Our assay groups need a bench instrument, a multilabel microplate reader, that measures the light each well of a plate gives off or absorbs. It replaces several single-purpose readers and is run from a computer.

1. Modes: fluorescence from above and below, time-resolved fluorescence, luminescence and absorbance.
2. Plates: SBS footprint 127.76 x 85.48 mm, with 96 wells at 9 mm or 384 at 4.5 mm, up to 20 mm tall with the plate's own lid. A reading must not include the neighbouring wells.
3. Two people share it side by side. Each must be able to load plates, level, from their own side of the front. Any cover lifted for this needs under 5 N and stays open by itself.
4. At least 6 excitation and 5 emission filters on board. Users change whole filter sets, and the lamp, without tools.
5. Luminescence readings must not be disturbed by room light in a lit laboratory.
6. Opening a cover must stop moving parts within reach, and shield eyes and detector, without relying on software.
7. At most 560 mm wide and 420 mm high when shut, and 720 mm deep with plugs and a straight 70 mm of hose. At most 40 kg.
8. Connections at the back: 230 V through an IEC C14 inlet, at most 200 W; 9-pin RS-232; two BNC sockets for ARCNET; our 25 mm ribbed air hose to neighbouring equipment.
9. Room at 15 to 35 °C. Surfaces are wiped with mild detergent, and with 70% ethanol after spills. A spilled plate must not wet mains parts or detectors.
10. It travels between sites by van. Users must be able to secure the moving parts without tools.
11. 400 a year. The maker is an instrument builder with sheet-metal and machine shops. Dedicated forming tools are allowed only for simple parts under 200 mm, and one fitter builds each reader with hand tools.

**Design reasoning**

## What the plate and the wells demand

The 384-well grid spans 23 x 4.5 = 103.5 mm by 15 x 4.5 = 67.5 mm, so every well must reach the optical axis over that range. Between 4.5 mm wells the detector may see less than 4.5 mm. Luminescence sets the darkness: both the room round the plate and the detector's light path must be shut. The lamp's heat and light must stay out of both.

## Moving the plate, and loading it

| Choice | Option | Verdict |
|---|---|---|
| What moves | Optics over a fixed plate | The head's aluminium blocks alone exceed 2 kg, and the optics below would have to follow in step |
| | **Plate under fixed optics** | Carriage and plate stay under 0.5 kg |
| Loading | Drawer through the front | To serve both users the opening is 172 mm of carriage plus 175 mm of travel, 347 mm wide, with a moving door to keep dark |
| | **Two lids over the sample room** | Each seal presses straight down on a fixed rim |
| Emission filters | Wheel | Seven 25 mm places at 28 mm pitch need a wheel about 96 mm across inside the dark head |
| | **Slide** | 34 mm wide, and leaves endwise through the housing's side |

A cross beam runs on two 285 mm rails and carries a 210 mm rail for the carriage. With 34.7 mm runners the travels are 250.3 and 175.3 mm. The long travel joins loading and reading. The cross travel covers the grid and also places the carriage under either lid.

A 20-tooth, 2 mm pulley moves 40 mm a turn; at 200 steps and 16 microsteps that is 0.0125 mm. The motor's holding torque of 0.26 N m gives at most 0.26/0.00637 = 41 N at the belt, against an estimated 10 N needed.

The nest is 128.4 x 86.2 mm, leaving 0.64 and 0.72 mm of play. A sprung pusher takes this up by driving the plate into one corner. A fixed bar holds the pusher open at both loading places. For the van, a knurled M4 screw in the carriage goes 6 mm into a post on the stage.

## Light down, light back

The nest floor lies 23 mm below the partition, and the objective's nose ends flush with the partition. A 22 mm plate passes with 1 mm to spare. The price is that a bare 14.35 mm plate sits 8.65 mm below the nose, which costs some luminescence signal.

A halogen lamp shines through a heat filter and an eight-place wheel into a light guide. A xenon flash lamp serves time-resolved work. In the head, a slide with three cubes either turns light down into the well or sends it on to a lens below the plate. A photodiode under the plate measures absorbance. The plate overhangs the front of the beam, so nothing blocks it from below.

Returning light passes the emission slide and reaches a photon counter through a 3.2 mm field stop. With lenses of 25 and 20 mm focal length the field is 3.2 x 25/20 = 4.0 mm in the focal plane. On a 4.5 mm pitch that leaves 0.25 mm each side; above and below that plane the view widens.

The slide has seven places: six filters and one open for luminescence. Its motor pushes it out until a finger hole stands clear of the hood. A keyed mouthpiece accepts it only the right way round.

## Three rooms, one of them dark

A 5 mm black partition separates the sample room from the optics, and a bulkhead shuts its back. Foam strips 4 mm thick are squeezed to 2.8 mm round the partition's front and sides. Each lid carries an opaque rubber sheet that lies on a loading well's rim, so darkness does not depend on the lid's tint. Head, slide guide and cap enclose both slides and their pinions, with rubber gaskets between them.

The lamp room has a slotted wall and a 70 °C cut-out; an 80 mm fan at the back draws air through it. If the fan delivers half its free 64 m³/h, 150 W warms the air by 150/(1.2 x 1005 x 0.0089) = 14 K.

## Covers that people lift

Without its hinge bar, which lies close to the pivot and adds little moment, each lid is about 0.20 kg with its centre 92 mm from the pivot. At the edge, 168 mm out, that is 0.20 x 9.81 x 92/168 = 1.1 N. It opens 114.6° and rests on the hood, about 15° past balance. The lamp hatch lifts on a hinge, with no fastener to undo. The side cover has three thumbscrews.

Door switches lead to the controller, where circuits that need no software are to cut the supplies. A lid stops the stage and cuts flash lamp and photon counter; the hatch drops the halogen lamp and stops the wheel; the side cover cuts flash lamp and counter.

## Making 400 a year without large tools

The housing is too large for the permitted forming tools, so it is folded sheet. The hood's sides are separate, because they lean inwards beside a rolled 30 mm shoulder; they are welded on.

| Pieces | Material | Process and what it asks |
|---|---|---|
| Hood, sides, surround, side cover, rear panel, vent box, base | Steel DC01, 1.2 mm; base 2 mm | Laser, brake, powder coat; corner reliefs, clinch nuts |
| Bulkhead, lugs, release bar, power frame, lamp house | Steel DC01 | Laser, brake; painted, blackened or zinc plated |
| Connector plate | Stainless 304, 2 mm | Laser; left bare for earthing |
| Stage plate, beam, carriage, partition, lamp plate, head cap | Aluminium 5052, 5 to 8 mm | Laser, drill; nest milled; black anodised |
| Head, guide, slides, wheel, stands, lamp holder, hinge blocks | Aluminium 6061 | Milled; rounded pocket corners |
| Nose, ports, tubes, posts, hub | Aluminium 6061 | Turned; the optical tubes share an M20 x 1 end |
| Pinions | Brass C360 | Turned and hobbed |
| Lids | Acrylic, 3 mm | Laser, one hot bend |
| Hatch; loading wells | PC-ABS V0; ABS | Moulded, straight pull with draft; both under 200 mm |
| Hinge bars | Aluminium 6063 | Sawn from bar and drilled |
| Mouthpiece | PA12 | Powder printed; 0.4 mm play |
| Lamp clip | Spring steel 301, 0.5 mm | Laser, bent tips |
| Lid seals, gaskets; hatch and cover seals | EPDM; foam | Cut flat |

Motors, rails, belts, lenses, filters, detectors, lamps, supply, fan, switches and connectors are bought. The controller is a made FR4 board.

## Building from the base upwards

1. Fit feet and posts to the base.
2. Build the stage on its own plate with rails, drives, carriage and lower optics; lower it in.
3. Add bulkhead and power unit.
4. Build head, lamp unit, supply and controller on the partition; lower it as one unit.
5. Fit lamp, filter wheel, surround and lids.
6. Fit hood, rear panel, vent box and side cover.
7. Teach the well positions; test for light leaks, door switches and electrical safety.

## Verdict on each need

1. Modes: all five have a light path; sensitivity to be tested.
2. Plates: heights met, to 22 mm tall against 20. Footprint met; at the standard's upper limit 0.64 - 0.5 = 0.14 mm of play remains. Crosstalk with 96 wells: met from above, as the view stays within the nose's 5 mm radius and the next well starts 9 - 3.3 = 5.7 mm from the axis. Crosstalk with 384 wells: missed, as the margin is only 0.25 mm in focus, and there is none at the plate's top. The nose's opening and the field stop must both be narrowed until the view stays under 4.5 mm at any plate height, at the price of signal; their sizes are to be worked out, then crosstalk tested. From below, neither is settled: the lens enlarges the light guide's fibre bundle about twice in focus, and the view widens away from it, so for 384 wells the bundle must stay well under 2 mm; its size isn't set yet.
3. Loading: met; two places, 1.1 N against 5 N, lids rest open. Only about 0.3 N at the edge holds them there, so a knock can drop one. Each needs a magnet that holds it to the steel hood and lets go under 5 N.
4. Filters: met, 8 and 6 against 6 and 5. Wheel, slide and lamp come out by hand; single filters within a set are held by small set screws.
5. Room light: to be tested.
6. Open covers: missed at the side. The slide's motor stays live there to push the slide out, with up to 0.26/0.012 = 22 N. The side switch must cut this motor, so the slide must park at its outer end, with a tail to pull by hand. The side cover and its foam must be deeper to take the tail, for which 560 - 502.7 = 57.3 mm of width is free; both lengths are to be worked out. Missed in part at the lids: the halogen lamp stays lit, and only the wheel, under software, shuts off its filtered light. The lid switches must cut this lamp too, at the price of a warm-up after loading. Missed at the hatch: room light can enter the light guide there and reach the detector, so the hatch switch must also cut the photon counter. The other switch functions are to be tested. The lamp also stays hot for some minutes after the hatch opens. It needs a hot-surface warning beside it, in sight once the hatch is up.
7. Size and mass: met; 502.7 of 560 mm wide over the thumbscrews and hood screws, 379 of 420 high, 646 of 720 deep with hose, 35 of 40 kg.
8. Connections: met, with C14 inlet, 9-pin socket, two BNC sockets and 25 mm hose. The power budget is 150 W of the 200 W allowed; to be tested.
9. Temperature: to be tested at 35 °C, where the air inside reaches about 35 + 14 = 49 °C; photon counter and supply must be rated for that. Ethanol: missed, as it crazes the acrylic lids; these take detergent only. They must become anodised aluminium, which raises the 1.1 N to at most 1.1 x 2.68/1.19 = 2.5 N. The plastics of hatch and loading wells are still to be tried with ethanol. Spills: the supply stands 8 mm above the partition and the lower optics have sealed windows; to be tested.
10. Transport: missed in part. The stage locks without a tool, but both slides and the filter wheel have only their motors' detent, and lids and hatch only their weight. Wheel and emission slide must travel in a case; lids and hatch need catches worked by hand. The mirror slide is out of reach in the head, so its motor needs a brake that holds without current. Holding in a van is to be tested.
11. Forming tools: met; only hatch and loading wells need moulds, for parts 174 and 169 mm long against 200. The hours per reader, for 400 a year, are to be worked out. Building by one fitter with hand tools is to be tested.

## Open points

The model that follows has none of these changes yet.

- 3 and 6 hold up its release, because people could be hurt.
- 2, 9 and 10 hold it up as missed needs.

design.py (build123d, millimetres) builds the pieces and their assembly, and ends with product, the parts list, where each made piece names the folder of its shop programs. Part 1 of 4:

FILE: design.py
"""Multilabel microplate reader: covers, plate stage, measuring head, lamp unit and power unit."""

import math

from build123d import *


# Sheet
T, R = 1.2, 1.5  # covers: thickness, inner bend radius
TB, RB = 2, 2  # chassis
BEND, BEND_B = T + R, TB + RB
CLEAR = {3: 3.4, 4: 4.5, 5: 5.5}
PITCH = {3: 0.5, 4: 0.7, 5: 0.8, 8: 1, 20: 1}
SINK = {3: 6.8, 4: 9.1}
CLINCH_HOLE, STUD_HOLE, DOWEL, PRESS, SLIP, RELIEF = 5.4, 4, 4, 0.02, 0.05, 0.5

# Housing
HALF, FRONT, BACK = 242.5, -171, 400
FLOOR, SKIRT, KINK, TOP = 18, 104, 185, 365
LEAN, RAKE, SLOPE, SHOULDER = 13, 17.5, 4, 30  # hood sides, hood front, surround and side crease, radius of the hood's shoulder
REAR = BACK - T
BASE_HALF, BASE_FRONT, BASE_TOP, BASE_LIP = 240.5, -152, 161.5, 55
SURROUND_FEET = [(-145, 15), (48, 208)]  # behind the lids
WELL, WELL_WALL, PAD, PAD_T, LIP_T, LIP_BENT = (144, 126), 3, (126, 100), 3, 1, 0.5  # under each lid a rubber lip lies on the well's rim
SEAL, SEAL_GAP, CORNER_SEAL, WALL_SEAL = 4, 2.8, 8, (16, 6)  # foam strips round the dark sample room
LID_W, LID_T, LID_GAP, LID_X, LID_LOW, LID_OPEN = 189.5, 3, 3, 41, 133, 114.6
BAR_W, BAR_T, PIVOT_Y, LID_PIN = 24, 9, -6, 4
KEY, KEY_D, KEY_TRAVEL, LED, KEY_TAIL = (-188, -74.5), 24, 0.4, (8, 8), (-6.5, 6.5)
FILM, HATCH_FOAM, COVER_FOAM = 0.5, 6, 10
HATCH_X, HATCH_W, HATCH_H, HATCH_WALL, HATCH_OPEN = -18, 174, 14, 2.5, 100
HATCH_FRONT, HATCH_BOW, HATCH_BACK = 269, 8, 395.5
HINGE_Y, HINGE_Z, BARREL, BLOCK_L, SLEEVE_L, HINGE_PIN, HINGE_BORE, KNURL = 388, 8, 12, 32, 53, 5, 5.1, 5
OPENING, OPENING_Y, COLLAR = (146, 100), 323, 7
COVER_DEEP, COVER_LOW, COVER_UP, COVER_Y, SPACER_D = 6, 112, 62, (1, 398), 6
KNOBS_ALONG, KNOBS_UNDER, SLOT = (22, 148, 322), 20, (132.5, 32)  # from the side crease

# Back
PLATE_WINDOW = [(70, 75), (174, 75), (174, 109), (191, 125), (191, 215), (162, 327), (70, 327)]
PLATE_OUTLINE = [(50, 68), (198, 68), (198, 216), (168, 333), (50, 333)]
FAN, FAN_HOLES, INLET, DSUB, EARTH = (124, 270), 71.5, (156.5, 160), (81.5, 155), (79, 107)
COAX, COAX_THREAD, COAX_FLAT = [(121, 196), (121, 154)], 12.7, 5.55
VENT_W, VENT_H, VENT_Z, VENT_DEEP = 118, 88, 301, 18
HOSE, HOSE_D, HOSE_BARB = (5, 118), 25, 0.7

# Mains switch: a sprung plunger in the rocker's stem snaps over the crest of the contact blade
ROCKER_TILT, ROCKER_PIVOT, ROCKER_PLAY, STEM_W, STEM_L = 9, (1.2, 23), 0.1, 5, 15.5
PLUNGER_D, PLUNGER_L, BLADE_L, BLADE_T, BLADE_SLOPE = 3, 9, 10, 0.6, 20
TOGGLE_SEAT, TOGGLE_L, TOGGLE_FREE, TOGGLE_WIRE, TOGGLE_RATE = 1, 8, 11, 0.35, 0.68  # its spring, of 12 active coils

# Stage
STAGE, SLAB, DECK, DECK_T = 98, 8, 163, 5  # tops and thicknesses of stage plate and partition
RAIL_H, BLOCK = 13, 34.7
BEAM = STAGE + RAIL_H + SLAB
CARRIAGE = BEAM + RAIL_H
LOAD = (-52, -79)  # middle of the plate under the left lid
RAIL_Y_L, RAIL_X_L, RAILS_X, BLOCKS_Y = 285, 210, (-120, 200), 11
TRAVEL_X, TRAVEL_Y = RAIL_X_L - BLOCK, RAIL_Y_L - BLOCK
RAIL_X_Y = LOAD[1] + 74
Y_MOTOR, Y_IDLER, X_MOTOR, X_IDLER = (-90, 315), (-90, -45), (-170, 33), (165, 33)
PULLEY_R, BELT_T, BELT_TURN, IDLER_SLOT, BELT_SLOT = 6.1, 0.65, 40, 5.8, 7  # 20 teeth of 2 mm
TOOTH_D, SHOE, SENSOR_GAP, IDLER_WASHER = 1.2, (24, 6, 2), 0.8, 1
NEST, NEST_FLOOR, LEAD_IN, A1_MARK = (128.4, 86.2), 3, 1, (-66, 51)  # SBS nest, for plates up to 22 high
LOCK, LOCK_TRAVEL = (-50, -53), 8  # transport lock
PUSHER, PUSHER_TAIL, PUSHER_EAR, PUSHER_NOSE, PUSHER_T = (80, -25), (16, -4), (-9, 3), (-12.5, -20.5), 3
PUSHER_SWING, PUSHER_SPARE = 11.8, 6  # to the plate, and on from there for the smallest plate
SPRING_L, SPRING_FREE, SPRING_D, SPRING_WIRE, SPRING_Z = 36, 23, 5, 0.6, 5.6
ANCHOR = (PUSHER[0] + PUSHER_EAR[0], PUSHER[1] + PUSHER_EAR[1] + SPRING_L + DOWEL)
BULKHEAD_Y, GROMMET, POST_D, POST_THREAD = 338, (-180, 50), 10, (5, 12)
DECK_HALF, DECK_FRONT, DECK_BACK = BASE_HALF - TB - SEAL_GAP, BASE_FRONT + TB + SEAL_GAP, BULKHEAD_Y + 2
LOW_POSTS = [(x, y) for x in (-215, 215) for y in (-100, 322)]
DECK_POSTS = [(x, y) for x in (-230, 230) for y in (-135, 90, 322)]

# Measuring head: block, guide and cap shut both slides and their pinions in
AXIS, LOWER_AXIS = (4, 130), (60, 130)
HEAD_ENDS, GUIDE_ENDS, HEAD_W, BAY = (-141, 71), (-199, 218), 66, 46
HEAD_H, GUIDE_H, CAP_T, GASKET, GASKET_FITTED = 46, 20, 6, 0.5, 0.4
SLIDE_W, SLIDE_T, MIRROR_W, MIRROR_T, PLAY, OVERRUN = 34, 8, 46, 26, 0.15, 1
HEAD_TOP = DECK + HEAD_H
GUIDE_Z = HEAD_TOP + GASKET_FITTED
GUIDE_TOP = GUIDE_Z + GUIDE_H
CAP = GUIDE_TOP + GASKET_FITTED
CAP_TOP = CAP + CAP_T
MIRROR_Z, SLIDE_Z = HEAD_TOP - MIRROR_T, GUIDE_TOP - SLIDE_T
BEAM_Z = MIRROR_Z + MIRROR_T / 2
CUBE, CUBE_PITCH, MIRROR_ENDS = 15, 24, (-108, 38)
FILTER_D, FILTER_PITCH, FILTERS, SLIDE_ENDS = 25, 28, 7, (-104, 132)
SLIDE_NOSE, SLIDE_KEY = (4, 2), (2.5, 1.8)  # lead-in at the sides and above and below; rebate that keys the slide
SLIDE_TRAVEL = FILTER_PITCH * (FILTERS - 1) / 2
MIRROR_STOP, SLIDE_STOP = CUBE_PITCH + OVERRUN, SLIDE_TRAVEL + OVERRUN
MODULE, TEETH, BACKLASH, PINION_HUB, PINION_FACE = 1, 24, 0.15, 10, 7
PINION_R = MODULE * TEETH / 2
PINION_ROOM, PINION_DEEP = PINION_R + 2.5, PINION_FACE + PINION_HUB + 1
SLIDE_PINION, MIRROR_PINION = (42, SLIDE_W / 2 - MODULE + PINION_R), (-72, MODULE - MIRROR_W / 2 - PINION_R)
SLIDE_GAPS, MIRROR_GAPS = range(-46, 29), range(-10, 11)  # rack gaps, counted from the pinion
HEAD_BOLTS, CAP_BOLTS, MOUTH_BOLTS = ([(x, y) for x in along for y in (-28, 28)] for along in ((-120, -30, 15), (-185, 110), (210,)))
HEAD_DOWELS = [(-100, 28), (50, -28)]
HEAD_FEET = [(x, y) for x in (-120, 40) for y in (-20, 20)]
MOUTH_SOCKET, MOUTH_WALL, MOUTH_ROOF, MOUTH_PLAY = 16, 3, 10, 0.4
REFERENCE = (59, 10)  #: x, height in the head
TUBE_D, SPIGOT, PORT_L, TUBE_L, LENS_D, BORE = 24, 6, 24, 20, 15, 13
LENS_SEAT, TUBE_SEAT, FOCUS_WASHER, FERRULE_D, ELBOW_R = 5.5, 3, 1.6, 8, 20
PORT_END, APERTURE, NOSE_ROOM = 8, 10, 3
FIELD_STOP, FIELD_STOP_Z, COUNTER_THREAD = 3.2, 15, 4  # the counter sees 4 mm of the well
WINDOW_D, GUIDE_BORE, LEDGE, FINGER_HOLE = 11, 16, 2, 16
HUB_D, SHAFT_BORE, SHAFT_IN, PILOT = 16, 5.02, 12, 22.5

# Lamp unit
LAMP_FLOOR, LAMP_Y, LAMP_Z, LAMP_D, LAMP_SEAT = 256, 346, 296, 50, 51.1  # the rim of an MR16 lamp is 50.7 at most
WHEEL_D, WHEEL_T, WHEEL_X, WHEEL_R, WHEEL_SEATS, SEAT_DEEP, TONGUE = 92, 14, -74, 34, 8, 8, (8, 3)
WHEEL_ANGLE = 45  # of the wheel's axis, in front of the beam and above it
STAND_X, STAND_T, FILTER_STAND_X, HOLDER_X, HOLDER_T, CLIP_T = -108, 13, -39, -10, 10, 0.5
RIM_SEAT, FLUE, CLIP_HOLES = 1.5, 4, [(-25, -33), (25, -33)]
SWITCH_H = 17  # of a door switch whose door is shut
HOUSE = (-140, 62, 268, 394, TOP + HATCH_H - HATCH_WALL - SWITCH_H)
LAMP_POSTS = [(x, y) for x in (-85, 36) for y in (292, 382)]

# Electrics
BOARD, BOARD_AT, BOARD_T, STANDOFF = (200, 110), (-125, 227), 1.6, 8
BOARD_HOLES = [(x, y) for x in (-95, 0, 95) for y in (-50, 50)]
SOCKETS = {**{name: (x, 48) for name, x in (("slide", -83), ("mirror", -65), ("x", -47), ("y", -29), ("wheel", -11), ("flash", 11), ("fan", 23), ("lamp", 37), ("supply", 80))},
           **{name: (x, -48) for name, x in (("key", -84), ("left lid", -73), ("right lid", -64), ("cover", -55), ("hatch", -46), ("x home", -35), ("y home", -23), ("wheel home", -11),
                                             ("slide home", 11), ("mirror home", 23), ("counter", 35), ("absorbance", 47), ("reference", 59), ("serial", 71), ("network", 83))}}
SUPPLY_AT, SUPPLY_HOLES, FLASH_AT, FLASH_HOLES, RISER = (165, 215), (50, 150), (AXIS[0], 343), (24, 70), 8  # both stand on spacers, clear of spills and of the sample room's roof

X, Y, Z = Vector(1, 0, 0), Vector(0, 1, 0), Vector(0, 0, 1)
LOW = (Align.CENTER, Align.CENTER, Align.MIN)
sin, cos, tan = (lambda a, f=f: f(math.radians(a)) for f in (math.sin, math.cos, math.tan))


def at(x, y, z, way=Z):
    return Plane((x, y, z), z_dir=way).location


def on(z, points, way=Z, about=(0, 0)):
    return [at(about[0] + x, about[1] + y, z, way) for x, y in points]


def behind(y, points, way=Y):
    return [at(x, y, z, way) for x, z in points]


def placed(places, piece):
    return [place * piece for place in places]


def square(dx, dy, about=(0, 0)):
    return [(about[0] + i * dx / 2, about[1] + j * dy / 2) for i in (-1, 1) for j in (-1, 1)]


def sunk(places, by):
    return [p * Pos(0, 0, -by) for p in places]


def turned_over(places, by):
    return [p * Pos(0, 0, -by) * Rot(180, 0, 0) for p in places]


def rail_holes(length):
    count = int((length - 10) // 25) + 1
    return [Pos(25 * (k - (count - 1) / 2), 0, 0) for k in range(count)]


# Places
TOP_FACE = Plane((0, 0, KINK), X, (0, -sin(SLOPE), cos(SLOPE)))
FRONT_FACE = Plane((0, 0, KINK), X, (0, -cos(RAKE), sin(RAKE)))
SKIRT_FACE = Plane((HALF, 0, KINK), TOP_FACE.y_dir, X)
SIDE_FACE, LEFT_FACE = (Plane((s * HALF, 0, KINK), s * TOP_FACE.y_dir, s * cos(LEAN) * X + sin(LEAN) * TOP_FACE.z_dir) for s in (1, -1))
REAR_KINK = KINK + BACK * tan(SLOPE)
PIVOT = TOP_FACE.from_local_coords((0, PIVOT_Y, LID_T + BAR_T / 2))
LIDS = [TOP_FACE.location * Pos(LID_X + s * (LID_W + LID_GAP) / 2, 0, 0) for s in (-1, 1)]
LUGS_X = [LID_X + k * (LID_W + LID_GAP) for k in (-1, 0, 1)]
HINGE = Pos(HATCH_X, HINGE_Y, TOP + HINGE_Z)
BLOCKS = [Pos(HATCH_X + s * (SLEEVE_L + BLOCK_L + 0.4) / 2, HINGE_Y, TOP) for s in (-1, 1)]
RAILS = [Pos(x, BLOCKS_Y + TRAVEL_Y / 2, STAGE) * Rot(0, 0, 90) for x in RAILS_X] + [Pos(LOAD[0] + TRAVEL_X / 2, RAIL_X_Y, BEAM)]
RUNNERS = [Pos(x, BLOCKS_Y, STAGE) * Rot(0, 0, 90) for x in RAILS_X] + [Pos(LOAD[0], RAIL_X_Y, BEAM)]
NEST_AT = Pos(*LOAD, CARRIAGE)
WELLS = [Pos(LOAD[0] + x, LOAD[1], DECK) for x in (0, TRAVEL_X)]
PUSHER_AT = NEST_AT * Pos(*PUSHER, SLAB)
LOCK_XY = (LOAD[0] + LOCK[0], LOAD[1] + LOCK[1])
HEAD_AT = Pos(*AXIS, 0)
WHEEL_Y, WHEEL_Z = LAMP_Y - WHEEL_R * cos(WHEEL_ANGLE), LAMP_Z + WHEEL_R * sin(WHEEL_ANGLE)
SHAFTS = [Pos(*Y_MOTOR, STAGE - SLAB), Pos(*X_MOTOR, BEAM - SLAB), *(HEAD_AT * Pos(*p, CAP_TOP) * Rot(0, 180, 0) for p in (SLIDE_PINION, MIRROR_PINION)),
          Pos(STAND_X, WHEEL_Y, WHEEL_Z) * Rot(0, 90, 0)]
MOTORS = [*SHAFTS[:4], SHAFTS[4] * Rot(0, 0, WHEEL_ANGLE)]
PULLEYS = sunk(SHAFTS[:2], -SLAB - IDLER_WASHER)
PINIONS = [HEAD_AT * Pos(*SLIDE_PINION, GUIDE_TOP - 0.5 - PINION_FACE - PINION_HUB), HEAD_AT * Pos(*MIRROR_PINION, HEAD_TOP + 1.5 + PINION_HUB) * Rot(0, 180, 0)]
IDLERS = [Pos(*Y_IDLER, STAGE + IDLER_WASHER), Pos(*X_IDLER, BEAM + IDLER_WASHER)]
CLAMPS = [Pos(Y_MOTOR[0], BLOCKS_Y, STAGE) * Rot(0, 0, 90), Pos(LOAD[0], X_MOTOR[1], BEAM) * Rot(0, 0, 180)]
BELT_Z = IDLER_WASHER + 5
CLAMP_LOW = BELT_Z - BELT_SLOT / 2
BELT_GROOVES = on(CLAMP_LOW, [(x, 0.2 - PULLEY_R) for x in range(-12, 13, 2)], -Z)
WHEEL_AT = Pos(WHEEL_X, WHEEL_Y, WHEEL_Z) * Rot(0, 90, 0)
SEATS = [Rot(0, 0, (k + 0.5) * 360 / WHEEL_SEATS) * Pos(WHEEL_R, 0, WHEEL_T - SEAT_DEEP) for k in range(WHEEL_SEATS)]
SLIDE_SEATS = [Pos(FILTER_PITCH * k - SLIDE_TRAVEL, 0, LEDGE) for k in range(FILTERS)]
PORTS = [Plane(*p).location for p in (((AXIS[0], AXIS[1] + HEAD_W / 2, BEAM_Z), X, Y), ((AXIS[0], AXIS[1] - HEAD_W / 2, BEAM_Z), -X, -Y),
                                      ((*LOWER_AXIS, STAGE - SLAB), -X, -Z), ((STAND_X, LAMP_Y, LAMP_Z), -Z, -X))]  # into the head, out of it, under the plate, at the lamp
TUBES = [at(STAND_X + STAND_T, LAMP_Y, LAMP_Z, X), at(FILTER_STAND_X, LAMP_Y, LAMP_Z, -X)]
NOSE_AT, COUNTER_PORT = at(*AXIS, DECK, -Z), Pos(*AXIS, CAP_TOP)
TUNNEL = [Plane((AXIS[0] + REFERENCE[0], AXIS[1] + s * HEAD_W / 2, DECK + REFERENCE[1]), -Z, s * Y).location for s in (1, -1)]
FLASH_PLACE, FLASH_SOCKET = Pos(*FLASH_AT, DECK + RISER), Plane((0, -57, 21), -X, -Y).location
GUIDE_SOCKETS = [*sunk(PORTS, -PORT_L), TUNNEL[0], FLASH_PLACE * FLASH_SOCKET]
FERRULES = [socket * Pos(0, 0, FOCUS_WASHER * (k == 2)) for k, socket in enumerate(GUIDE_SOCKETS)]
FERRULE_SET = at(0, -TUBE_D / 2, -4, -Y)
LAMP_AT = Plane((HOLDER_X + HOLDER_T - RIM_SEAT, LAMP_Y, LAMP_Z), Y, X).location
CLIP_AT = Plane((HOLDER_X + HOLDER_T + CLIP_T, LAMP_Y, LAMP_Z), Y, X).location
CUT_OUT_AT = Plane((HOUSE[1], LAMP_Y, HOUSE[4] - 12.5), Y, X).location  # in the air that rises from the lamp
SENSORS = [*sunk([Pos(170, BLOCKS_Y - 38, STAGE + RAIL_H), Pos(-105, BLOCKS_Y - 37, CARRIAGE), Pos(WHEEL_X + WHEEL_T / 2, WHEEL_Y, WHEEL_Z - WHEEL_D / 2),
                  HEAD_AT * Pos(SLIDE_ENDS[0] - SLIDE_TRAVEL + 5, 0, SLIDE_Z)], SENSOR_GAP), HEAD_AT * at(MIRROR_ENDS[1] + MIRROR_STOP + 0.2, 0, BEAM_Z, -X)]
CABLE_CLIPS = [Pos(X_MOTOR[0], X_MOTOR[1] + TRAVEL_Y / 2, FLOOR + TB), MOTORS[1] * Pos(0, 0, -34) * Rot(180, 0, 0)]
SWITCHES = [Pos(-136, -70, DECK), Pos(210, -70, DECK), Pos(12, HOUSE[2] + 11, HOUSE[4]) * Rot(0, 0, 90),
            SKIRT_FACE.location * Pos(235, -14, COVER_DEEP - T - SWITCH_H) * Rot(0, 0, 90)]  # for lids, hatch and side cover
STRIP_AT, LEAD_CLIP_AT = Pos(-4, 304, LAMP_FLOOR), Pos(24, 306, LAMP_FLOOR) * Rot(0, 0, 90)
PLATE_IN = REAR - TB
FAN_AT, INLET_AT, DSUB_AT = (Pos(p[0], y, p[1]) * Rot(a, 0, 0) for p, y, a in ((FAN, PLATE_IN, 90), (INLET, REAR, -90), (DSUB, PLATE_IN, -90)))
ROCKER_SEAT, STEM = Pos(0, -19, 2) * Rot(0, 0, 180), Rot(180 + ROCKER_TILT, 0, 0)  # in the inlet, in the rocker; switched off
PLUNGER_REACH = TOGGLE_SEAT + TOGGLE_L + PLUNGER_L - PLUNGER_D / 2  # from the pivot to the middle of the round tip
CREST = (PLUNGER_REACH * cos(ROCKER_TILT + BLADE_SLOPE) + PLUNGER_D / 2) / cos(BLADE_SLOPE)
COAX_AT = [Plane((x, PLATE_IN, z), Z, Y).location for x, z in COAX]
EARTH_STUDS = [Plane(p, X, way).location for p, way in (((10, 380, FLOOR), Z), ((130, REAR, 354), -Y), ((10, BACK, 226), -Y), ((100, -0.4 - T, 173.5), Y),
                                                        ((145, PLATE_IN, 55), -Y), ((110, PLATE_IN, 55), -Y))]  # base, hood, rear panel, surround; in the power frame one for the inlet alone, one for the bonds
EARTH_TAGS = [stud * Pos(0, 0, t) for stud, t in zip(EARTH_STUDS, (TB, T, T, T, TB, TB))]
FRONT_STUDS = [TOP_FACE.location * Pos(x, -161.4, 0) * Rot(180, 0, 0) for x in (-140, 30, 222)]  # under the lids

# Places of fasteners: on the face under the head, z pointing out
FOOT_SCREWS = on(FLOOR - 6, LOW_POSTS, -Z)
STAGE_SCREWS = on(STAGE, LOW_POSTS) + on(STAGE - SLAB, [*DECK_POSTS, LOCK_XY], -Z)
DECK_SCREWS = on(DECK, DECK_POSTS)
RAIL_SCREWS = [rail * hole * Pos(0, 0, 3.5) for rail, length in zip(RAILS, (RAIL_Y_L, RAIL_Y_L, RAIL_X_L)) for hole in rail_holes(length)[::-2]]
RUNNER_SCREWS = [runner * Pos(x, y, RAIL_H + SLAB + 1) for runner in RUNNERS for x, y in square(15, 20)]
STOP_PINS = [rail * Pos(s * (length / 2 + 2), 0, -SLAB) for rail, length in ((RAILS[0], RAIL_Y_L), (RAILS[2], RAIL_X_L)) for s in (-1, 1)]
DATUM_PINS = [rail * Pos(s * (length / 2 - 30), 8, 0.5 - SLAB) for rail, length in ((RAILS[0], RAIL_Y_L), (RAILS[2], RAIL_X_L)) for s in (-1, 1)]  # the second long rail is set by running the beam
MOTOR_SCREWS = [motor * Pos(x, y, t) for motor, t in zip(MOTORS, (SLAB, SLAB, CAP_T, CAP_T, STAND_T)) for x, y in square(31, 31)]
CLAMP_SCREWS = [clamp * Pos(x, -14, RAIL_H + SLAB) for clamp in CLAMPS for x in (-10, 10)]
CAM_Y = LOAD[1] + PUSHER[1] + PUSHER_TAIL[1] - 2
CAM_SCREWS = on(STAGE + TB, [(x, CAM_Y - 14) for x in (55, 195)])
BULKHEAD_SCREWS = on(FLOOR + TB + T, [(x, BULKHEAD_Y + 17) for x in (-150, 0, 150)])
POST_SCREWS = on(DECK - DECK_T, LAMP_POSTS, -Z)
HEAD_SCREWS = on(DECK - DECK_T, HEAD_FEET, -Z, AXIS)
FLASH_SCREWS = on(DECK - DECK_T, square(*FLASH_HOLES, FLASH_AT), -Z)
SUPPLY_SCREWS = on(DECK - DECK_T, square(*SUPPLY_HOLES, SUPPLY_AT), -Z)
STAND_SCREWS = on(LAMP_FLOOR - DECK_T, [(x, LAMP_Y + y) for x, ys in ((STAND_X + STAND_T / 2, (-44, 8)), (FILTER_STAND_X + 4, (-10, 10)), (HOLDER_X + HOLDER_T / 2, (-14, 14))) for y in ys], -Z)
HOUSE_SCREWS = on(LAMP_FLOOR + T, [(-130, HOUSE[2] + 9), (-35, HOUSE[2] + 9), (HOUSE[1] - 9, 310), (HOUSE[1] - 9, 380)])
CLIP_SCREWS = [CLIP_AT * Pos(p) for p in CLIP_HOLES]
CUT_OUT_SCREWS = [CUT_OUT_AT * Pos(x, 0, 0.7) for x in (-12, 12)]
WELL_HOLES = [Pos(s * (WELL[0] / 2 + 7.5), -22, WELL_WALL) for s in (-1, 1)]
WELL_SCREWS = [well * hole for well in WELLS for hole in WELL_HOLES]
SURROUND_SCREWS = on(DECK + T, [(x, 8) for x0, x1 in SURROUND_FEET for x in (x0 + 15, x1 - 15)])
LUG_FEET = [(-13, 8), (-13, 20)]
LUG_SCREWS = [p for x in LUGS_X for p in on(DECK + TB, LUG_FEET, Z, (x, 0))]
BAR_HOLES = [Pos(x, -21.2, 0) * Rot(180, 0, 0) for x in (-55, 0, 55)]
BAR_WASHERS = [lid * hole for lid in LIDS for hole in BAR_HOLES]
SWITCH_SCREWS = [s * Pos(0, y, 3) for s in SWITCHES for y in (-15, 15)]
COVER_SWITCH_SCREWS = sunk(SWITCH_SCREWS[6:], -RISER - T)
BLOCK_HOLES = [Pos(x, 0, 0) * Rot(180, 0, 0) for x in (-9, 9)]
BLOCK_SCREWS = sunk([block * hole for block in BLOCKS for hole in BLOCK_HOLES], -T)
HOOD_SCREWS = [at(s * HALF, y, 125, s * X) for s in (1, -1) for y in (70, 300)]
KNOBS = [SKIRT_FACE.location * Pos(u, -KNOBS_UNDER, COVER_DEEP) for u in KNOBS_ALONG]
FRAME_SCREWS = on(FLOOR + 2 * TB, [(x, 380) for x in (70, 180)])
TOP_BOLTS, SIDE_BOLTS, BASE_BOLTS, FRAME_BOLTS = [(-101, 354), (101, 354)], [(206.5, 290), (-206.5, 290)], [(-100, 40)], [(100, 40), (57.5, 197)]
VENT_BOLTS = [(HATCH_X - 30.5, 244), (HATCH_X + 30.5, 244), (HATCH_X, 354)]
PLATE_BOLTS = [(153, 322), (82, 322), (187, 137), (162, 81), (83, 81)]
PANEL_BOLTS = TOP_BOLTS + SIDE_BOLTS + BASE_BOLTS + FRAME_BOLTS
PANEL_WASHERS = behind(BACK, PANEL_BOLTS) + behind(BACK + T, VENT_BOLTS)
FAN_SCREWS = behind(REAR, square(FAN_HOLES, FAN_HOLES, FAN))
INLET_SCREWS = [INLET_AT * Pos(x, 0, 3) for x in (-20, 20)]
JACK_SCREWS = [DSUB_AT * Pos(0, y, TB) for y in (-12.5, 12.5)]
WHEEL_SET = [seat * Pos(WHEEL_D / 2 - WHEEL_R - 0.5, 0, 2.5) * Rot(0, 90, 0) for seat in SEATS]
SLIDE_SET = [seat * at(0, 0.5 - SLIDE_W / 2, 2, -Y) for seat in SLIDE_SEATS]


# Features
def drill(places, d, depth=10):
    with Locations(*places):
        Hole(d / 2, depth)


def tap(places, m, depth):
    """A blind thread, with its core drilled three pitches deeper."""
    drill(places, m, depth)
    drill(places, m - PITCH[m], depth + 3 * PITCH[m])


def countersink(places, m, depth):
    with Locations(*places):
        CounterSinkHole(CLEAR[m] / 2, SINK[m] / 2, depth, 90)


def cuboid(x0, x1, y0, y1, z0, z1):
    return Solid.make_box(x1 - x0, y1 - y0, z1 - z0, Plane((x0, y0, z0)))


def panel(plane, points, t=T):
    """A flat of sheet; the metal lies under its plane."""
    return Solid.extrude(Face(Wire.make_polygon([plane.from_local_coords(p) for p in points])), -t * plane.z_dir)


def oblong(x0, x1, y0, y1):
    return [(x0, y0), (x1, y0), (x1, y1), (x0, y1)]


def fold(plane, a, b, angle=90, t=T, r=R):
    """Adds a bend to the edge a-b of a flat that lies to its left (a positive angle folds under) and gives the next flat's plane, with x from b to a."""
    p, q, up = plane.from_local_coords(a), plane.from_local_coords(b), plane.z_dir
    hinge = Axis(p - up * (t + r), p - q) if angle > 0 else Axis(p + up * r, q - p)
    if (q - p).cross(up).dot(hinge.direction.cross(p - hinge.position)) < 0:
        hinge = Axis(hinge.position, -hinge.direction)
    add(Solid.revolve(Face(Wire.make_polygon([p, q, q - up * t, p - up * t])), abs(angle), hinge))
    turn = lambda v: Vector(Vertex(v).rotate(hinge, abs(angle)))
    return Plane(turn(q), p - q, turn(q + up) - turn(q))


def flange(plane, a, b, leg, angle=90, t=T, r=R, ears=(0, 0)):
    """Adds a bend and its leg, which runs on past b and a by the ears to close a corner; gives the leg's plane and far edge."""
    plane, length = fold(plane, a, b, angle, t, r), math.dist(a, b)
    add(panel(plane, oblong(-ears[0], length + ears[1], 0, leg), t))
    return plane, (length, leg), (0, leg)


def edges_of(points):
    return list(zip(points, points[1:] + points[:1]))


def shortened(a, b, by=RELIEF):
    """An edge less the reliefs at its ends."""
    step = (Vector(b) - Vector(a)).normalized() * by
    return tuple(Vector(a) + step)[:2], tuple(Vector(b) - step)[:2]


def lathe(points):
    """A body turned about z from (radius, z) points."""
    return Solid.revolve(Face(Wire.make_polygon([(r, 0, z) for r, z in points])), 360, Axis.Z)


def spigot(seat):
    """The M20 x 1 end that all light tubes share, with its relief and lens seat, from the bore outward."""
    r = LENS_D / 2 + 0.05
    return [(BORE / 2, seat - SPIGOT), (r, seat - SPIGOT), (r, -SPIGOT), (9.4, -SPIGOT), (10, 0.6 - SPIGOT), (10, -2), (9.3, -2), (9.3, 0), (TUBE_D / 2, 0)]


def rack(pinion, gaps, height):
    """Cuts rack teeth into the slide's edge that faces the pinion."""
    side, half = math.copysign(1, pinion[1]), math.pi * MODULE / 4 + BACKLASH / 2
    gap = [(s * (half + h * tan(20)), pinion[1] - side * (PINION_R - h)) for s, h in ((-1, 1.2), (-1, -1.25), (1, -1.25), (1, 1.2))]
    with Locations(*[(pinion[0] + k * math.pi * MODULE, 0) for k in gaps]):
        add(panel(Plane.XY.offset(height), gap, height), mode=Mode.SUBTRACT)


# Covers and chassis
def make_base():
    floor, up = Plane.XY.offset(FLOOR + TB), dict(angle=-90, t=TB, r=RB)
    corners = oblong(BEND_B - BASE_HALF, BASE_HALF - BEND_B, BASE_FRONT + BEND_B, REAR - BEND_B)
    front = KINK + (BASE_FRONT + TB) * tan(SLOPE) - T / cos(SLOPE) - BEND_B * tan(45 + SLOPE / 2)
    with BuildPart() as base:
        add(panel(floor, corners, TB))
        walls = [flange(floor, *shortened(*edge), top - FLOOR - BEND_B, ears=(ear + RELIEF, ear + RELIEF), **up)
                 for edge, top, ear in zip(edges_of(corners), (front, BASE_TOP, BASE_LIP, BASE_TOP), (BEND_B, RB - 0.2, RB - 0.2, RB - 0.2))]
        flange(*walls[0], 13, 90 + SLOPE, TB, RB)  # the ledge that carries the surround
        drill(FOOT_SCREWS, CLEAR[5])
        drill(FRONT_STUDS, CLEAR[4], 4)
        drill(EARTH_STUDS[:1], STUD_HOLE)
        drill(FRAME_SCREWS + BULKHEAD_SCREWS + HOOD_SCREWS + behind(REAR, BASE_BOLTS), CLINCH_HOLE, 5)
        drill(behind(REAR, FRAME_BOLTS[:1]), CLEAR[4], 3)
    return base.part


def hood_profile():
    """The hood seen from the side."""
    with BuildSketch(Plane.YZ) as profile:
        Polygon((0, SKIRT), (REAR, SKIRT), (REAR, TOP), ((TOP - KINK) * tan(RAKE), TOP), (0, KINK), align=None)
        fillet(profile.vertices().group_by(Axis.Y)[-1].sort_by(Axis.X)[0], SHOULDER)
    return profile.sketch


def make_hood():  # square edges at the welded sides
    setback = SHOULDER * tan(45 - RAKE / 2)
    rise, top = (TOP - KINK) / cos(RAKE) - setback, Plane.XY.offset(TOP)
    lip = HALF - (TOP - REAR_KINK) * tan(LEAN) - 26
    opening = square(OPENING[0] + 2 * R + 2 * T, OPENING[1] + 2 * R + 2 * T, (HATCH_X, OPENING_Y))
    opening = [opening[k] for k in (0, 1, 3, 2)]
    with BuildPart() as hood:
        add(panel(FRONT_FACE, oblong(-HALF, HALF, 0, rise)))
        fold(FRONT_FACE, (HALF, rise), (-HALF, rise), 90 - RAKE, r=SHOULDER - T)
        add(panel(top, oblong(-HALF, HALF, (TOP - KINK) * tan(RAKE) + setback, REAR - BEND)))
        for side in (SIDE_FACE, LEFT_FACE):
            split(bisect_by=side.offset(-T), keep=Keep.BOTTOM)
        flange(top, (lip, REAR - BEND), (-lip, REAR - BEND), 16)
        add(panel(top, opening), mode=Mode.SUBTRACT)
        for edge in edges_of(opening):  # the collar under the hatch
            flange(top, *shortened(*edge, COLLAR + 2.5), COLLAR - R, -90)
        drill(BLOCK_SCREWS, CLEAR[3], 2)
        drill(behind(REAR, TOP_BOLTS + VENT_BOLTS[2:]), CLINCH_HOLE, 2)
        drill(EARTH_STUDS[1:2], STUD_HOLE, 2)
    return hood.part


def make_right_side():
    crease, corner = BEND * tan(LEAN / 2), math.degrees(math.acos(SIDE_FACE.z_dir.Y))
    back = lambda v: ((REAR - BEND * tan(corner / 2) + v * cos(LEAN) * sin(SLOPE)) / cos(SLOPE), v)
    end = back(crease)[0]
    with BuildPart() as side:
        add(panel(SKIRT_FACE, [(-15, -120), back(-120), (end, -crease), (-15, -crease)]))
        fold(SKIRT_FACE, (end, -crease), (-15, -crease), LEAN)
        add(panel(SIDE_FACE, [(-15, crease), back(crease), back(190), (-15, 190)]))
        add(extrude(hood_profile(), HALF, mode=Mode.PRIVATE), mode=Mode.INTERSECT)
        flange(SIDE_FACE, back(8), back(132), 23, corner)
        drill(HOOD_SCREWS[:2], CLEAR[4], 2)
        drill(behind(REAR, SIDE_BOLTS[:1]), CLINCH_HOLE, 2)
    return side.part


def make_hood_left():
    return mirror(make_right_side(), Plane.YZ)


def make_hood_right():
    with BuildPart() as side:
        add(make_right_side())
        drill(KNOBS, CLINCH_HOLE)
        with BuildSketch(SIDE_FACE), Locations(SLOT):  # the way to the emission slide
            RectangleRounded(58, 30, 5)
        extrude(amount=-T, mode=Mode.SUBTRACT)
        add(SWITCHES[3] * cuboid(-4.5, 4.5, -10.5, 10.5, 0, SWITCH_H), mode=Mode.SUBTRACT)  # for the cover's switch
        drill(COVER_SWITCH_SCREWS, CLEAR[3], 2)
    return side.part


def make_surround():  # the front corners stay open by their reliefs
    nose, rear = FRONT / cos(SLOPE) + BEND * tan(45 - SLOPE / 2), -0.4 / cos(SLOPE) - BEND * tan(45 + SLOPE / 2)
    corners = oblong(BEND - HALF, HALF - BEND, nose, -0.4)
    height = lambda y: TOP_FACE.from_local_coords((0, y, -BEND)).Z
    with BuildPart() as surround:
        add(panel(TOP_FACE, corners))
        for edge in edges_of(corners)[1::2]:
            flange(TOP_FACE, *shortened(*edge), 90, ears=(8, 8))
        add(cuboid(-HALF, HALF, FRONT + T + 0.2, -0.4, SKIRT, TOP), mode=Mode.INTERSECT)
        flange(TOP_FACE, *shortened(*corners[:2]), height(nose) - SKIRT, 90 - SLOPE, ears=(BEND + RELIEF, BEND + RELIEF))
        with BuildSketch(TOP_FACE), Locations(*[(well.position.X, LOAD[1] / cos(SLOPE)) for well in WELLS]):  # a window under each lid
            RectangleRounded(WELL[0] + 2 * WELL_WALL + 3, WELL[1] + 2 * WELL_WALL + 3, 8.5)
        extrude(amount=-T, mode=Mode.SUBTRACT)
        for x0, x1 in SURROUND_FEET:
            add(panel(TOP_FACE, oblong(x0 - T, x1 + T, rear, 0)), mode=Mode.SUBTRACT)
            flange(*flange(TOP_FACE, (x1, rear), (x0, rear), height(rear) - DECK - BEND, 90 + SLOPE), 13, -90)
        drill(SURROUND_SCREWS, CLEAR[4], 2)
        drill(FRONT_STUDS + EARTH_STUDS[3:4], STUD_HOLE, 2)
        for x in LUGS_X:
            add(panel(TOP_FACE, oblong(x - 1.5, x + 1.5, -12.5, 0)), mode=Mode.SUBTRACT)
        drill([TOP_FACE.location * Pos(p.position.X, p.position.Y / cos(SLOPE)) for p in SWITCHES[:2]], 6, 2)
        drill([TOP_FACE.location * Pos(KEY) * Pos(KEY_TAIL)], 4, 2)  # beside the key's dome
    return surround.part


def well_body(grow):
    """A block round the loading opening, with draft, up to the lid's seal."""
    with BuildPart() as body:
        with BuildSketch():
            RectangleRounded(WELL[0] + 2 * grow, WELL[1] + 2 * grow, 4 + grow)
        extrude(amount=30, taper=1)
        split(bisect_by=Plane((0, -LOAD[1], KINK - DECK - PAD_T - LIP_T + LIP_BENT), X, TOP_FACE.z_dir), keep=Keep.BOTTOM)
    return body.part


def make_loading_well():
    with BuildPart() as well:
        add(well_body(WELL_WALL))
        with BuildSketch(), Locations((0, WELL_HOLES[0].position.Y)):
            SlotCenterToCenter(2 * WELL_HOLES[1].position.X, 10)
        extrude(amount=WELL_WALL)
        add(well_body(0), mode=Mode.SUBTRACT)
        drill(WELL_HOLES, CLEAR[3])
    return well.part


def make_lid_pad():  # carries the seal
    with BuildPart() as pad:
        with BuildSketch():
            RectangleRounded(*PAD, 3)
        extrude(amount=-PAD_T)
    return pad.part


def make_lid_seal():
    with BuildPart() as seal:
        with BuildSketch():
            RectangleRounded(WELL[0] + 2 * WELL_WALL + 1, WELL[1] + 2 * WELL_WALL + 1, 7.5)
        extrude(amount=-LIP_T)
    return seal.part


def make_lid():
    top = Plane.XY.offset(LID_T)
    nose = (FRONT - 1) / cos(SLOPE) + LID_T * tan(45 - SLOPE / 2)
    with BuildPart() as lid:
        add(panel(top, oblong(-LID_W / 2, LID_W / 2, nose, -9), LID_T))
        flange(top, (-LID_W / 2, nose), (LID_W / 2, nose), TOP_FACE.from_local_coords((0, nose, -LID_T)).Z - LID_LOW, 90 - SLOPE, LID_T, LID_T)
        drill(BAR_HOLES, CLEAR[3])
    return lid.part


def make_hinge_bar(side):
    """side: the end, -1 or 1, that takes the pivot screw; the other runs on the middle pin."""
    z = LID_T + BAR_T / 2
    with BuildPart() as bar:
        with BuildSketch(Plane.YZ), Locations((PIVOT_Y + BAR_T / 2 - BAR_W / 2, z)):
            RectangleRounded(BAR_W, BAR_T, 1)
        extrude(amount=LID_W / 2, both=True)
        tap(sunk(BAR_HOLES, LID_T), 3, 6)
        tap([at(side * LID_W / 2, PIVOT_Y, z, side * X)], 3, 8)
        drill([at(-side * LID_W / 2, PIVOT_Y, z, -side * X)], LID_PIN + 0.1, 12)
    return bar.part


def make_left_bar():
    return make_hinge_bar(-1)


def make_right_bar():
    return make_hinge_bar(1)


def make_lug(bore=LID_PIN + 0.1):
    web, y, z = Plane((TB / 2, 0, 0), Y, X), PIVOT.Y, PIVOT.Z
    low = DECK + BEND_B
    with BuildPart() as lug:
        with BuildSketch(web):
            Polygon((y - 5.5, low), (26, low), (26, 180), (y + 5.5, 180), (y + 5.5, z), (y - 5.5, z), align=None)
            with Locations((y, z)):
                Circle(5.5)
                Circle(bore / 2, mode=Mode.SUBTRACT)
        extrude(amount=-TB)
        flange(web, (2, low), (26, low), 16, t=TB, r=RB)
        drill(on(DECK, LUG_FEET), CLEAR[4])
    return lug.part


def make_middle_lug():
    return make_lug(LID_PIN - PRESS)


def make_overlay():
    right, start = LUGS_X[0] - 1.7, -112
    with BuildPart() as overlay:
        with BuildSketch():
            Polygon(*oblong(-220, right, start, -1), align=None)
            with Locations((right, start)):
                Ellipse(right + 220, 48)
            Polygon(*oblong(right, 0, -200, 0), align=None, mode=Mode.SUBTRACT)
            with Locations(KEY):
                Circle(KEY_D / 2 + 0.2, mode=Mode.SUBTRACT)
                with Locations(LED):
                    Circle(2.2, mode=Mode.SUBTRACT)
        extrude(amount=FILM)
    return overlay.part


def make_name_plate():
    with BuildPart() as label:
        with BuildSketch():
            Polygon((-207, 29), (-35, 29), (-35, 54), (-209, 54), align=None)
            fillet(vertices(), 1)
        extrude(amount=FILM)
    return label.part


def hatch_body(inset):
    """The hatch's solid, smaller all round by the inset, about the hinge's foot."""
    half, notch = HATCH_W / 2 - inset, SLEEVE_L / 2 + BLOCK_L + 0.6 + inset
    front, back, cut = HATCH_FRONT - HINGE_Y + inset, HATCH_BACK - HINGE_Y - inset, -BARREL / 2 - 1.5 - inset
    with BuildPart() as body:
        with BuildSketch():
            with BuildLine():
                Polyline((half, front), (half, back), (notch, back), (notch, cut), (-notch, cut), (-notch, back), (-half, back), (-half, front))
                ThreePointArc((-half, front), (0, front - HATCH_BOW), (half, front))
            make_face()
            fillet([v for v in vertices() if abs(v.X) > half - 1], 4.5 - inset)
        extrude(amount=HATCH_H - inset, taper=1)
        fillet(edges().group_by(Axis.Z)[-1], 0.8 if inset else 1.5)
    return body.part


def hatch_heel():
    """What is left off under the ears, so that they clear the hood as they turn."""
    return panel(Plane.YZ.offset(HATCH_W), [(0, 0), (15, 0), (15, 12)], 2 * HATCH_W)


def make_hatch_blank():
    with BuildPart() as hatch:
        add(hatch_body(0))
        add(hatch_body(HATCH_WALL), mode=Mode.SUBTRACT)
        with BuildSketch(Plane.XY.offset(HATCH_H - HATCH_WALL)), Locations((0, -17)):  # stiffening pad at the hinge's middle
            RectangleRounded(44, 16, 1)
        extrude(amount=-1, taper=10)
        add(hatch_heel(), mode=Mode.SUBTRACT)
        add(panel(Plane.XZ.offset(140), [(-60, 0), (60, 0), (59.5, 6), (-59.5, 6)], 30), mode=Mode.SUBTRACT)  # finger recess
    return hatch.part


def make_hatch():
    with BuildPart() as hatch:
        add(make_hatch_blank())
        drill([at(0, 0, HINGE_Z, X)], HINGE_PIN - PRESS, HATCH_W)
    return hatch.part


def make_hinge_block():
    with BuildPart() as block:
        with BuildSketch(Plane.YZ):
            Rectangle(BARREL, HINGE_Z, align=(Align.CENTER, Align.MIN))
            with Locations((0, HINGE_Z)):
                Circle(BARREL / 2)
                Circle(HINGE_BORE / 2, mode=Mode.SUBTRACT)
        extrude(amount=BLOCK_L / 2, both=True)
        drill(BLOCK_HOLES, 3, HINGE_Z)
    return block.part


def make_hinge_sleeve():
    with BuildPart() as sleeve:
        Cylinder(BARREL / 2, SLEEVE_L)
        chamfer(edges().filter_by(GeomType.CIRCLE), 0.5)
        Hole(HINGE_BORE / 2)
    return sleeve.part


def make_hinge_pin():  # knurled where it enters last
    with BuildPart() as pin:
        Cylinder(HINGE_PIN / 2, HATCH_W - 1)
    return pin.part


def make_hatch_foam():
    with BuildPart() as seal:
        with BuildSketch():
            Polygon(*oblong(HOUSE[0], HOUSE[1] + 6, HOUSE[2] - 6, 382), align=None)
            with Locations((HATCH_X, OPENING_Y)):
                RectangleRounded(OPENING[0] - 8, OPENING[1] - 1, 1, mode=Mode.SUBTRACT)
        extrude(amount=-HATCH_FOAM)
    return seal.part


def make_side_cover():  # the corners stay open by their reliefs
    low, leg, crease = SKIRT_FACE.offset(COVER_DEEP), COVER_DEEP - BEND, (COVER_DEEP - BEND) * tan(LEAN / 2)
    ends = COVER_Y[0] + BEND, COVER_Y[1] - BEND
    a, b = (tuple(low.to_local_coords(Vector(HALF, y, COVER_LOW + BEND)))[:2] for y in ends)
    d, c = ((y / cos(SLOPE), crease) for y in ends)
    e, f = (0, 0), (c[0] - d[0], 0)
    g, h = ((u + COVER_UP * cos(LEAN) * tan(lean), COVER_UP) for u, lean in ((f[0], SLOPE), (0, SLOPE + RAKE)))
    with BuildPart() as cover:
        add(panel(low, [a, b, c, d]))
        upper = fold(low, c, d, LEAN)
        add(panel(upper, [e, f, g, h]))
        for face, edge in ((low, (a, b)), (upper, (g, h))):
            flange(face, *edge, leg, ears=(R - 0.4, R - 0.4))
        for face, edge in ((low, (b, c)), (low, (d, a)), (upper, (f, g)), (upper, (h, e))):
            flange(face, *shortened(*edge), leg)
        drill(KNOBS, SPACER_D, 2)
    return cover.part


def make_cover_foam():  # shuts the slide's mouth
    with BuildPart() as seal:
        with BuildSketch():
            RectangleRounded(52, 24, 3)
        extrude(amount=-COVER_FOAM)
    return seal.part

def make_rear_panel():
    half = HALF - 1.5
    top = half - (TOP - 1.5 - REAR_KINK) * tan(LEAN)
    with BuildPart() as rear:
        with BuildSketch(Plane.XZ.offset(-BACK)):
            Polygon((-half, FLOOR + 2), (half, FLOOR + 2), (half, REAR_KINK), (top, TOP - 1.5), (-top, TOP - 1.5), (-half, REAR_KINK), align=None)
            fillet(vertices(), 6)
            Polygon(*PLATE_WINDOW, align=None, mode=Mode.SUBTRACT)
            with Locations((HATCH_X, VENT_Z)):
                RectangleRounded(VENT_W - 10, VENT_H - 10, 4, mode=Mode.SUBTRACT)
        extrude(amount=T)
        drill(behind(BACK, PANEL_BOLTS + VENT_BOLTS[2:]), CLEAR[4])
        drill(behind(BACK, VENT_BOLTS[:2]), CLINCH_HOLE)
        drill(behind(BACK, [HOSE]), HOSE_D - 2 * HOSE_BARB)
        drill(EARTH_STUDS[2:3], STUD_HOLE)
    return rear.part


def make_vent_box():
    face = Plane((HATCH_X, BACK + VENT_DEEP, VENT_Z), -X, Y)
    corners = oblong(BEND - VENT_W / 2, VENT_W / 2 - BEND, BEND - VENT_H / 2, VENT_H / 2 - BEND)
    with BuildPart() as box:
        add(panel(face, corners))
        for edge, foot in zip(edges_of(corners), (18, 13, 15, 13)):
            flange(*flange(face, *shortened(*edge), VENT_DEEP - 2 * BEND, ears=(R + 0.3, R + 0.3)), foot, -90)
        with BuildSketch(face), GridLocations(6, 19, 17, 4):
            SlotOverall(16, 3, rotation=90)
        extrude(amount=-T, mode=Mode.SUBTRACT)
        drill(behind(BACK, VENT_BOLTS), CLEAR[4], 2)
    return box.part


def make_connector_plate():
    with BuildPart() as plate:
        with BuildSketch(Plane.XZ.offset(-REAR)):
            Polygon(*PLATE_OUTLINE, align=None)
            fillet(vertices(), 2)
            for row, count in ((-1, 11), (0, 13), (1, 11)):
                with Locations((FAN[0], FAN[1] + 25 * row)), GridLocations(5.9, 1, count, 1):
                    SlotOverall(22, 3.2, rotation=90, mode=Mode.SUBTRACT)
            with Locations(INLET):
                RectangleRounded(28, 62, 2, mode=Mode.SUBTRACT)
            with Locations(DSUB):
                RectangleRounded(11.4, 20.5, 3, mode=Mode.SUBTRACT)  # D-subminiature, 9 pins, mounted from behind
                SlotCenterToCenter(25, 3.2, rotation=90, mode=Mode.SUBTRACT)
        extrude(amount=TB)
        drill(behind(REAR, PLATE_BOLTS + FRAME_BOLTS[1:]) + FAN_SCREWS, CLEAR[4])
        drill(INLET_SCREWS, CLEAR[3])
        drill(COAX_AT, 17)
        drill(behind(REAR, [EARTH]), CLEAR[5])
    return plate.part


def coax_barrel(play):
    """A BNC socket's 1/2-28 thread, with the flat that keeps it from turning."""
    return rod(COAX_THREAD + 2 * play, -7, 0) - cuboid(COAX_FLAT + play, COAX_THREAD, -COAX_THREAD, COAX_THREAD, -7, 0)


def make_power_frame():
    web, low = Plane.XZ.offset(TB - PLATE_IN), FLOOR + TB + BEND_B
    (x0, _), (x1, _) = PLATE_OUTLINE[:2]
    with BuildPart() as frame:
        with BuildSketch(web):
            Polygon((x0, low), (x1, low), *PLATE_OUTLINE[2:], align=None)
            with Locations(FAN):
                RectangleRounded(84, 84, 3, mode=Mode.SUBTRACT)
            for x, width in ((90, 40), (156, 48)):
                with Locations((x, 153)):
                    RectangleRounded(width, 118, 3, mode=Mode.SUBTRACT)
        extrude(amount=-TB)
        add(placed(COAX_AT, coax_barrel(0.1)), mode=Mode.SUBTRACT)
        flange(web, (x0, low), (x1, low), 21, -90, TB, RB)
        drill(behind(PLATE_IN, PLATE_BOLTS + FRAME_BOLTS), CLINCH_HOLE, 3)
        drill(FRAME_SCREWS, CLEAR[4], 3)
        drill(EARTH_STUDS[4:], STUD_HOLE, 3)
    return frame.part


# Stage
def make_post(length):
    with BuildPart() as post:
        Cylinder(POST_D / 2, length, align=LOW)
        chamfer(edges().filter_by(GeomType.CIRCLE), 0.5)
        tap([at(0, 0, 0, -Z), at(0, 0, length)], *POST_THREAD)
    return post.part


def make_low_post():
    return make_post(STAGE - SLAB - FLOOR - TB)


def make_deck_post():
    return make_post(DECK - DECK_T - STAGE)


def make_lamp_post():
    return make_post(LAMP_FLOOR - DECK_T - DECK)


def make_lock_post():
    """Takes the tip of the transport lock's screw."""
    length = CARRIAGE - 2 - STAGE
    with BuildPart() as post:
        Cylinder(POST_D / 2, length, align=LOW)
        chamfer(edges().filter_by(GeomType.CIRCLE), 0.5)
        tap([at(0, 0, 0, -Z)], *POST_THREAD)
        drill([Pos(0, 0, length)], CLEAR[4], LOCK_TRAVEL)
    return post.part


def drive_holes(k):
    """For the motor, home sensor, stop pins and datum pins of one axis."""
    drill(MOTORS[k:k + 1], PILOT)
    drill(MOTOR_SCREWS[4 * k:4 * k + 4], CLEAR[3])
    drill(SENSORS[k:k + 1], 8, 25)
    drill(STOP_PINS[2 * k:2 * k + 2] + DATUM_PINS[2 * k:2 * k + 2], DOWEL - PRESS)


def make_stage_plate():
    with BuildPart() as stage:
        with BuildSketch(Plane.XY.offset(STAGE)):
            Polygon(*oblong(-DECK_HALF, DECK_HALF, BASE_FRONT + TB + CORNER_SEAL + 0.5, BULKHEAD_Y - WALL_SEAL[1] - 1), align=None)
            Polygon(*oblong(Y_MOTOR[0] - 25, Y_MOTOR[0] + 25, Y_MOTOR[1], BULKHEAD_Y - 1.5), align=None)
            fillet(vertices(), 2)
            with Locations((X_MOTOR[0], X_MOTOR[1] + TRAVEL_Y / 2)):
                RectangleRounded(50, TRAVEL_Y + 54, 6, mode=Mode.SUBTRACT)  # the cross motor runs in it
        extrude(amount=-SLAB)
        drill(STAGE_SCREWS, CLEAR[5])
        drill(RAIL_SCREWS[:12], 3, 12)
        drill(CAM_SCREWS, 4, 11)
        drill(on(STAGE, [AXIS, LOWER_AXIS]), 20)
        with BuildSketch(Plane.XY.offset(STAGE)), Locations(Y_IDLER):
            SlotOverall(12, IDLER_SLOT, rotation=90)  # tightens the belt
        extrude(amount=-SLAB, mode=Mode.SUBTRACT)
        drive_holes(0)
    return stage.part


def make_beam():
    with BuildPart() as beam:
        with BuildSketch(Plane.XY.offset(BEAM)):
            Polygon(*oblong(X_MOTOR[0] - 23, RAILS_X[1] + 17, BLOCKS_Y - 46, BLOCKS_Y + 43), align=None)
            fillet(vertices(), 4)
            with Locations(X_IDLER):
                SlotOverall(12, IDLER_SLOT, mode=Mode.SUBTRACT)  # tightens the belt
        extrude(amount=-SLAB)
        drill(RUNNER_SCREWS[:8] + CLAMP_SCREWS[:2], CLEAR[3])
        drill(RAIL_SCREWS[12:], 3, 12)
        drive_holes(1)
    return beam.part


def make_carriage_blank():
    stop = PUSHER[1] + Vector(PUSHER_TAIL).rotate(Axis.Z, -PUSHER_SWING - PUSHER_SPARE).Y - 2  # holds the pusher when the nest is empty
    with BuildPart() as blank:
        with BuildSketch():
            Polygon((-73, -61), (99, -61), (99, stop), (88, stop), (88, 70), (20, 70), (20, 131), (-20, 131), (-20, 70), (-73, 70), align=None)
            fillet(vertices(), 3.2)
            RectangleRounded(116, 76, 4, mode=Mode.SUBTRACT)
        extrude(amount=SLAB)
    return blank.part


def make_carriage():
    """SBS nest: ledges under the plate's rim, relieved corners, a lead-in, and gaps for fingers in the long sides."""
    here = lambda places: [NEST_AT.inverse() * p for p in places]
    with BuildPart() as carriage:
        add(make_carriage_blank())
        with BuildSketch(Plane.XY.offset(NEST_FLOOR)):
            Rectangle(*NEST)
            with Locations(*square(NEST[0] - 3, NEST[1] - 3)):
                Circle(3.5)
            with Locations((0, -4)):
                RectangleRounded(44, 124, 3.5)
        extrude(amount=SLAB, mode=Mode.SUBTRACT)
        with BuildSketch(Plane.XY.offset(SLAB - LEAD_IN)):
            RectangleRounded(*NEST, 1.5)
        extrude(amount=LEAD_IN, taper=-45, mode=Mode.SUBTRACT)
        drill(here(RUNNER_SCREWS[8:] + CLAMP_SCREWS[2:]), CLEAR[3])
        drill([Pos(PUSHER)], 3)
        drill([Pos(LOCK)], 4)
        drill([Pos(ANCHOR)], DOWEL)
        drill([Pos(*A1_MARK, SLAB)], 3, 1)
    return carriage.part


def make_pusher():
    with BuildPart() as pusher:
        with BuildSketch():
            Circle(7)
            for tip, width in ((PUSHER_NOSE, 6), (PUSHER_TAIL, 9.5), (PUSHER_EAR, 9.5)):
                SlotCenterPoint((tip[0] / 2, tip[1] / 2), tip, width)
        extrude(amount=PUSHER_T)
        drill([Pos()], DOWEL + 0.1)
        drill([Pos(PUSHER_TAIL), Pos(PUSHER_EAR)], DOWEL - PRESS)
    return pusher.part


def make_pusher_spring():
    with BuildPart() as spring:
        Cylinder(SPRING_D / 2, SPRING_L, align=LOW)
        Hole(SPRING_D / 2 - SPRING_WIRE)
    return spring.part


def make_release_bar():
    web, low = Plane.XZ.offset(TB - CAM_Y), STAGE + BEND_B
    with BuildPart() as bar:
        add(panel(web, oblong(34, 223, low, CARRIAGE - 2), TB))
        flange(web, (34, low), (223, low), 18, -90, TB, RB)
        drill(CAM_SCREWS, CLEAR[4], 3)
    return bar.part


def make_belt_clamp():
    """A shoe and set screw keep the belt's teeth in the grooves."""
    with BuildPart() as clamp:
        with BuildSketch(Plane.XY.offset(RAIL_H)), Locations((0, -10.5)):
            RectangleRounded(28, 16, 1)
        extrude(amount=CLAMP_LOW - RAIL_H)
        add(cuboid(-15, 15, -PULLEY_R - 3, -PULLEY_R, 0, CLAMP_LOW + BELT_SLOT), mode=Mode.SUBTRACT)
        drill(BELT_GROOVES, TOOTH_D, BELT_SLOT)
        drill([Pos(x, -14, RAIL_H) for x in (-10, 10)], 3, 12)
        drill([at(0, -18.5, BELT_Z, -Y)], 3, 11)
    return clamp.part


def make_belt_shoe():
    with BuildPart() as shoe:
        Box(*SHOE, align=LOW)
    return shoe.part
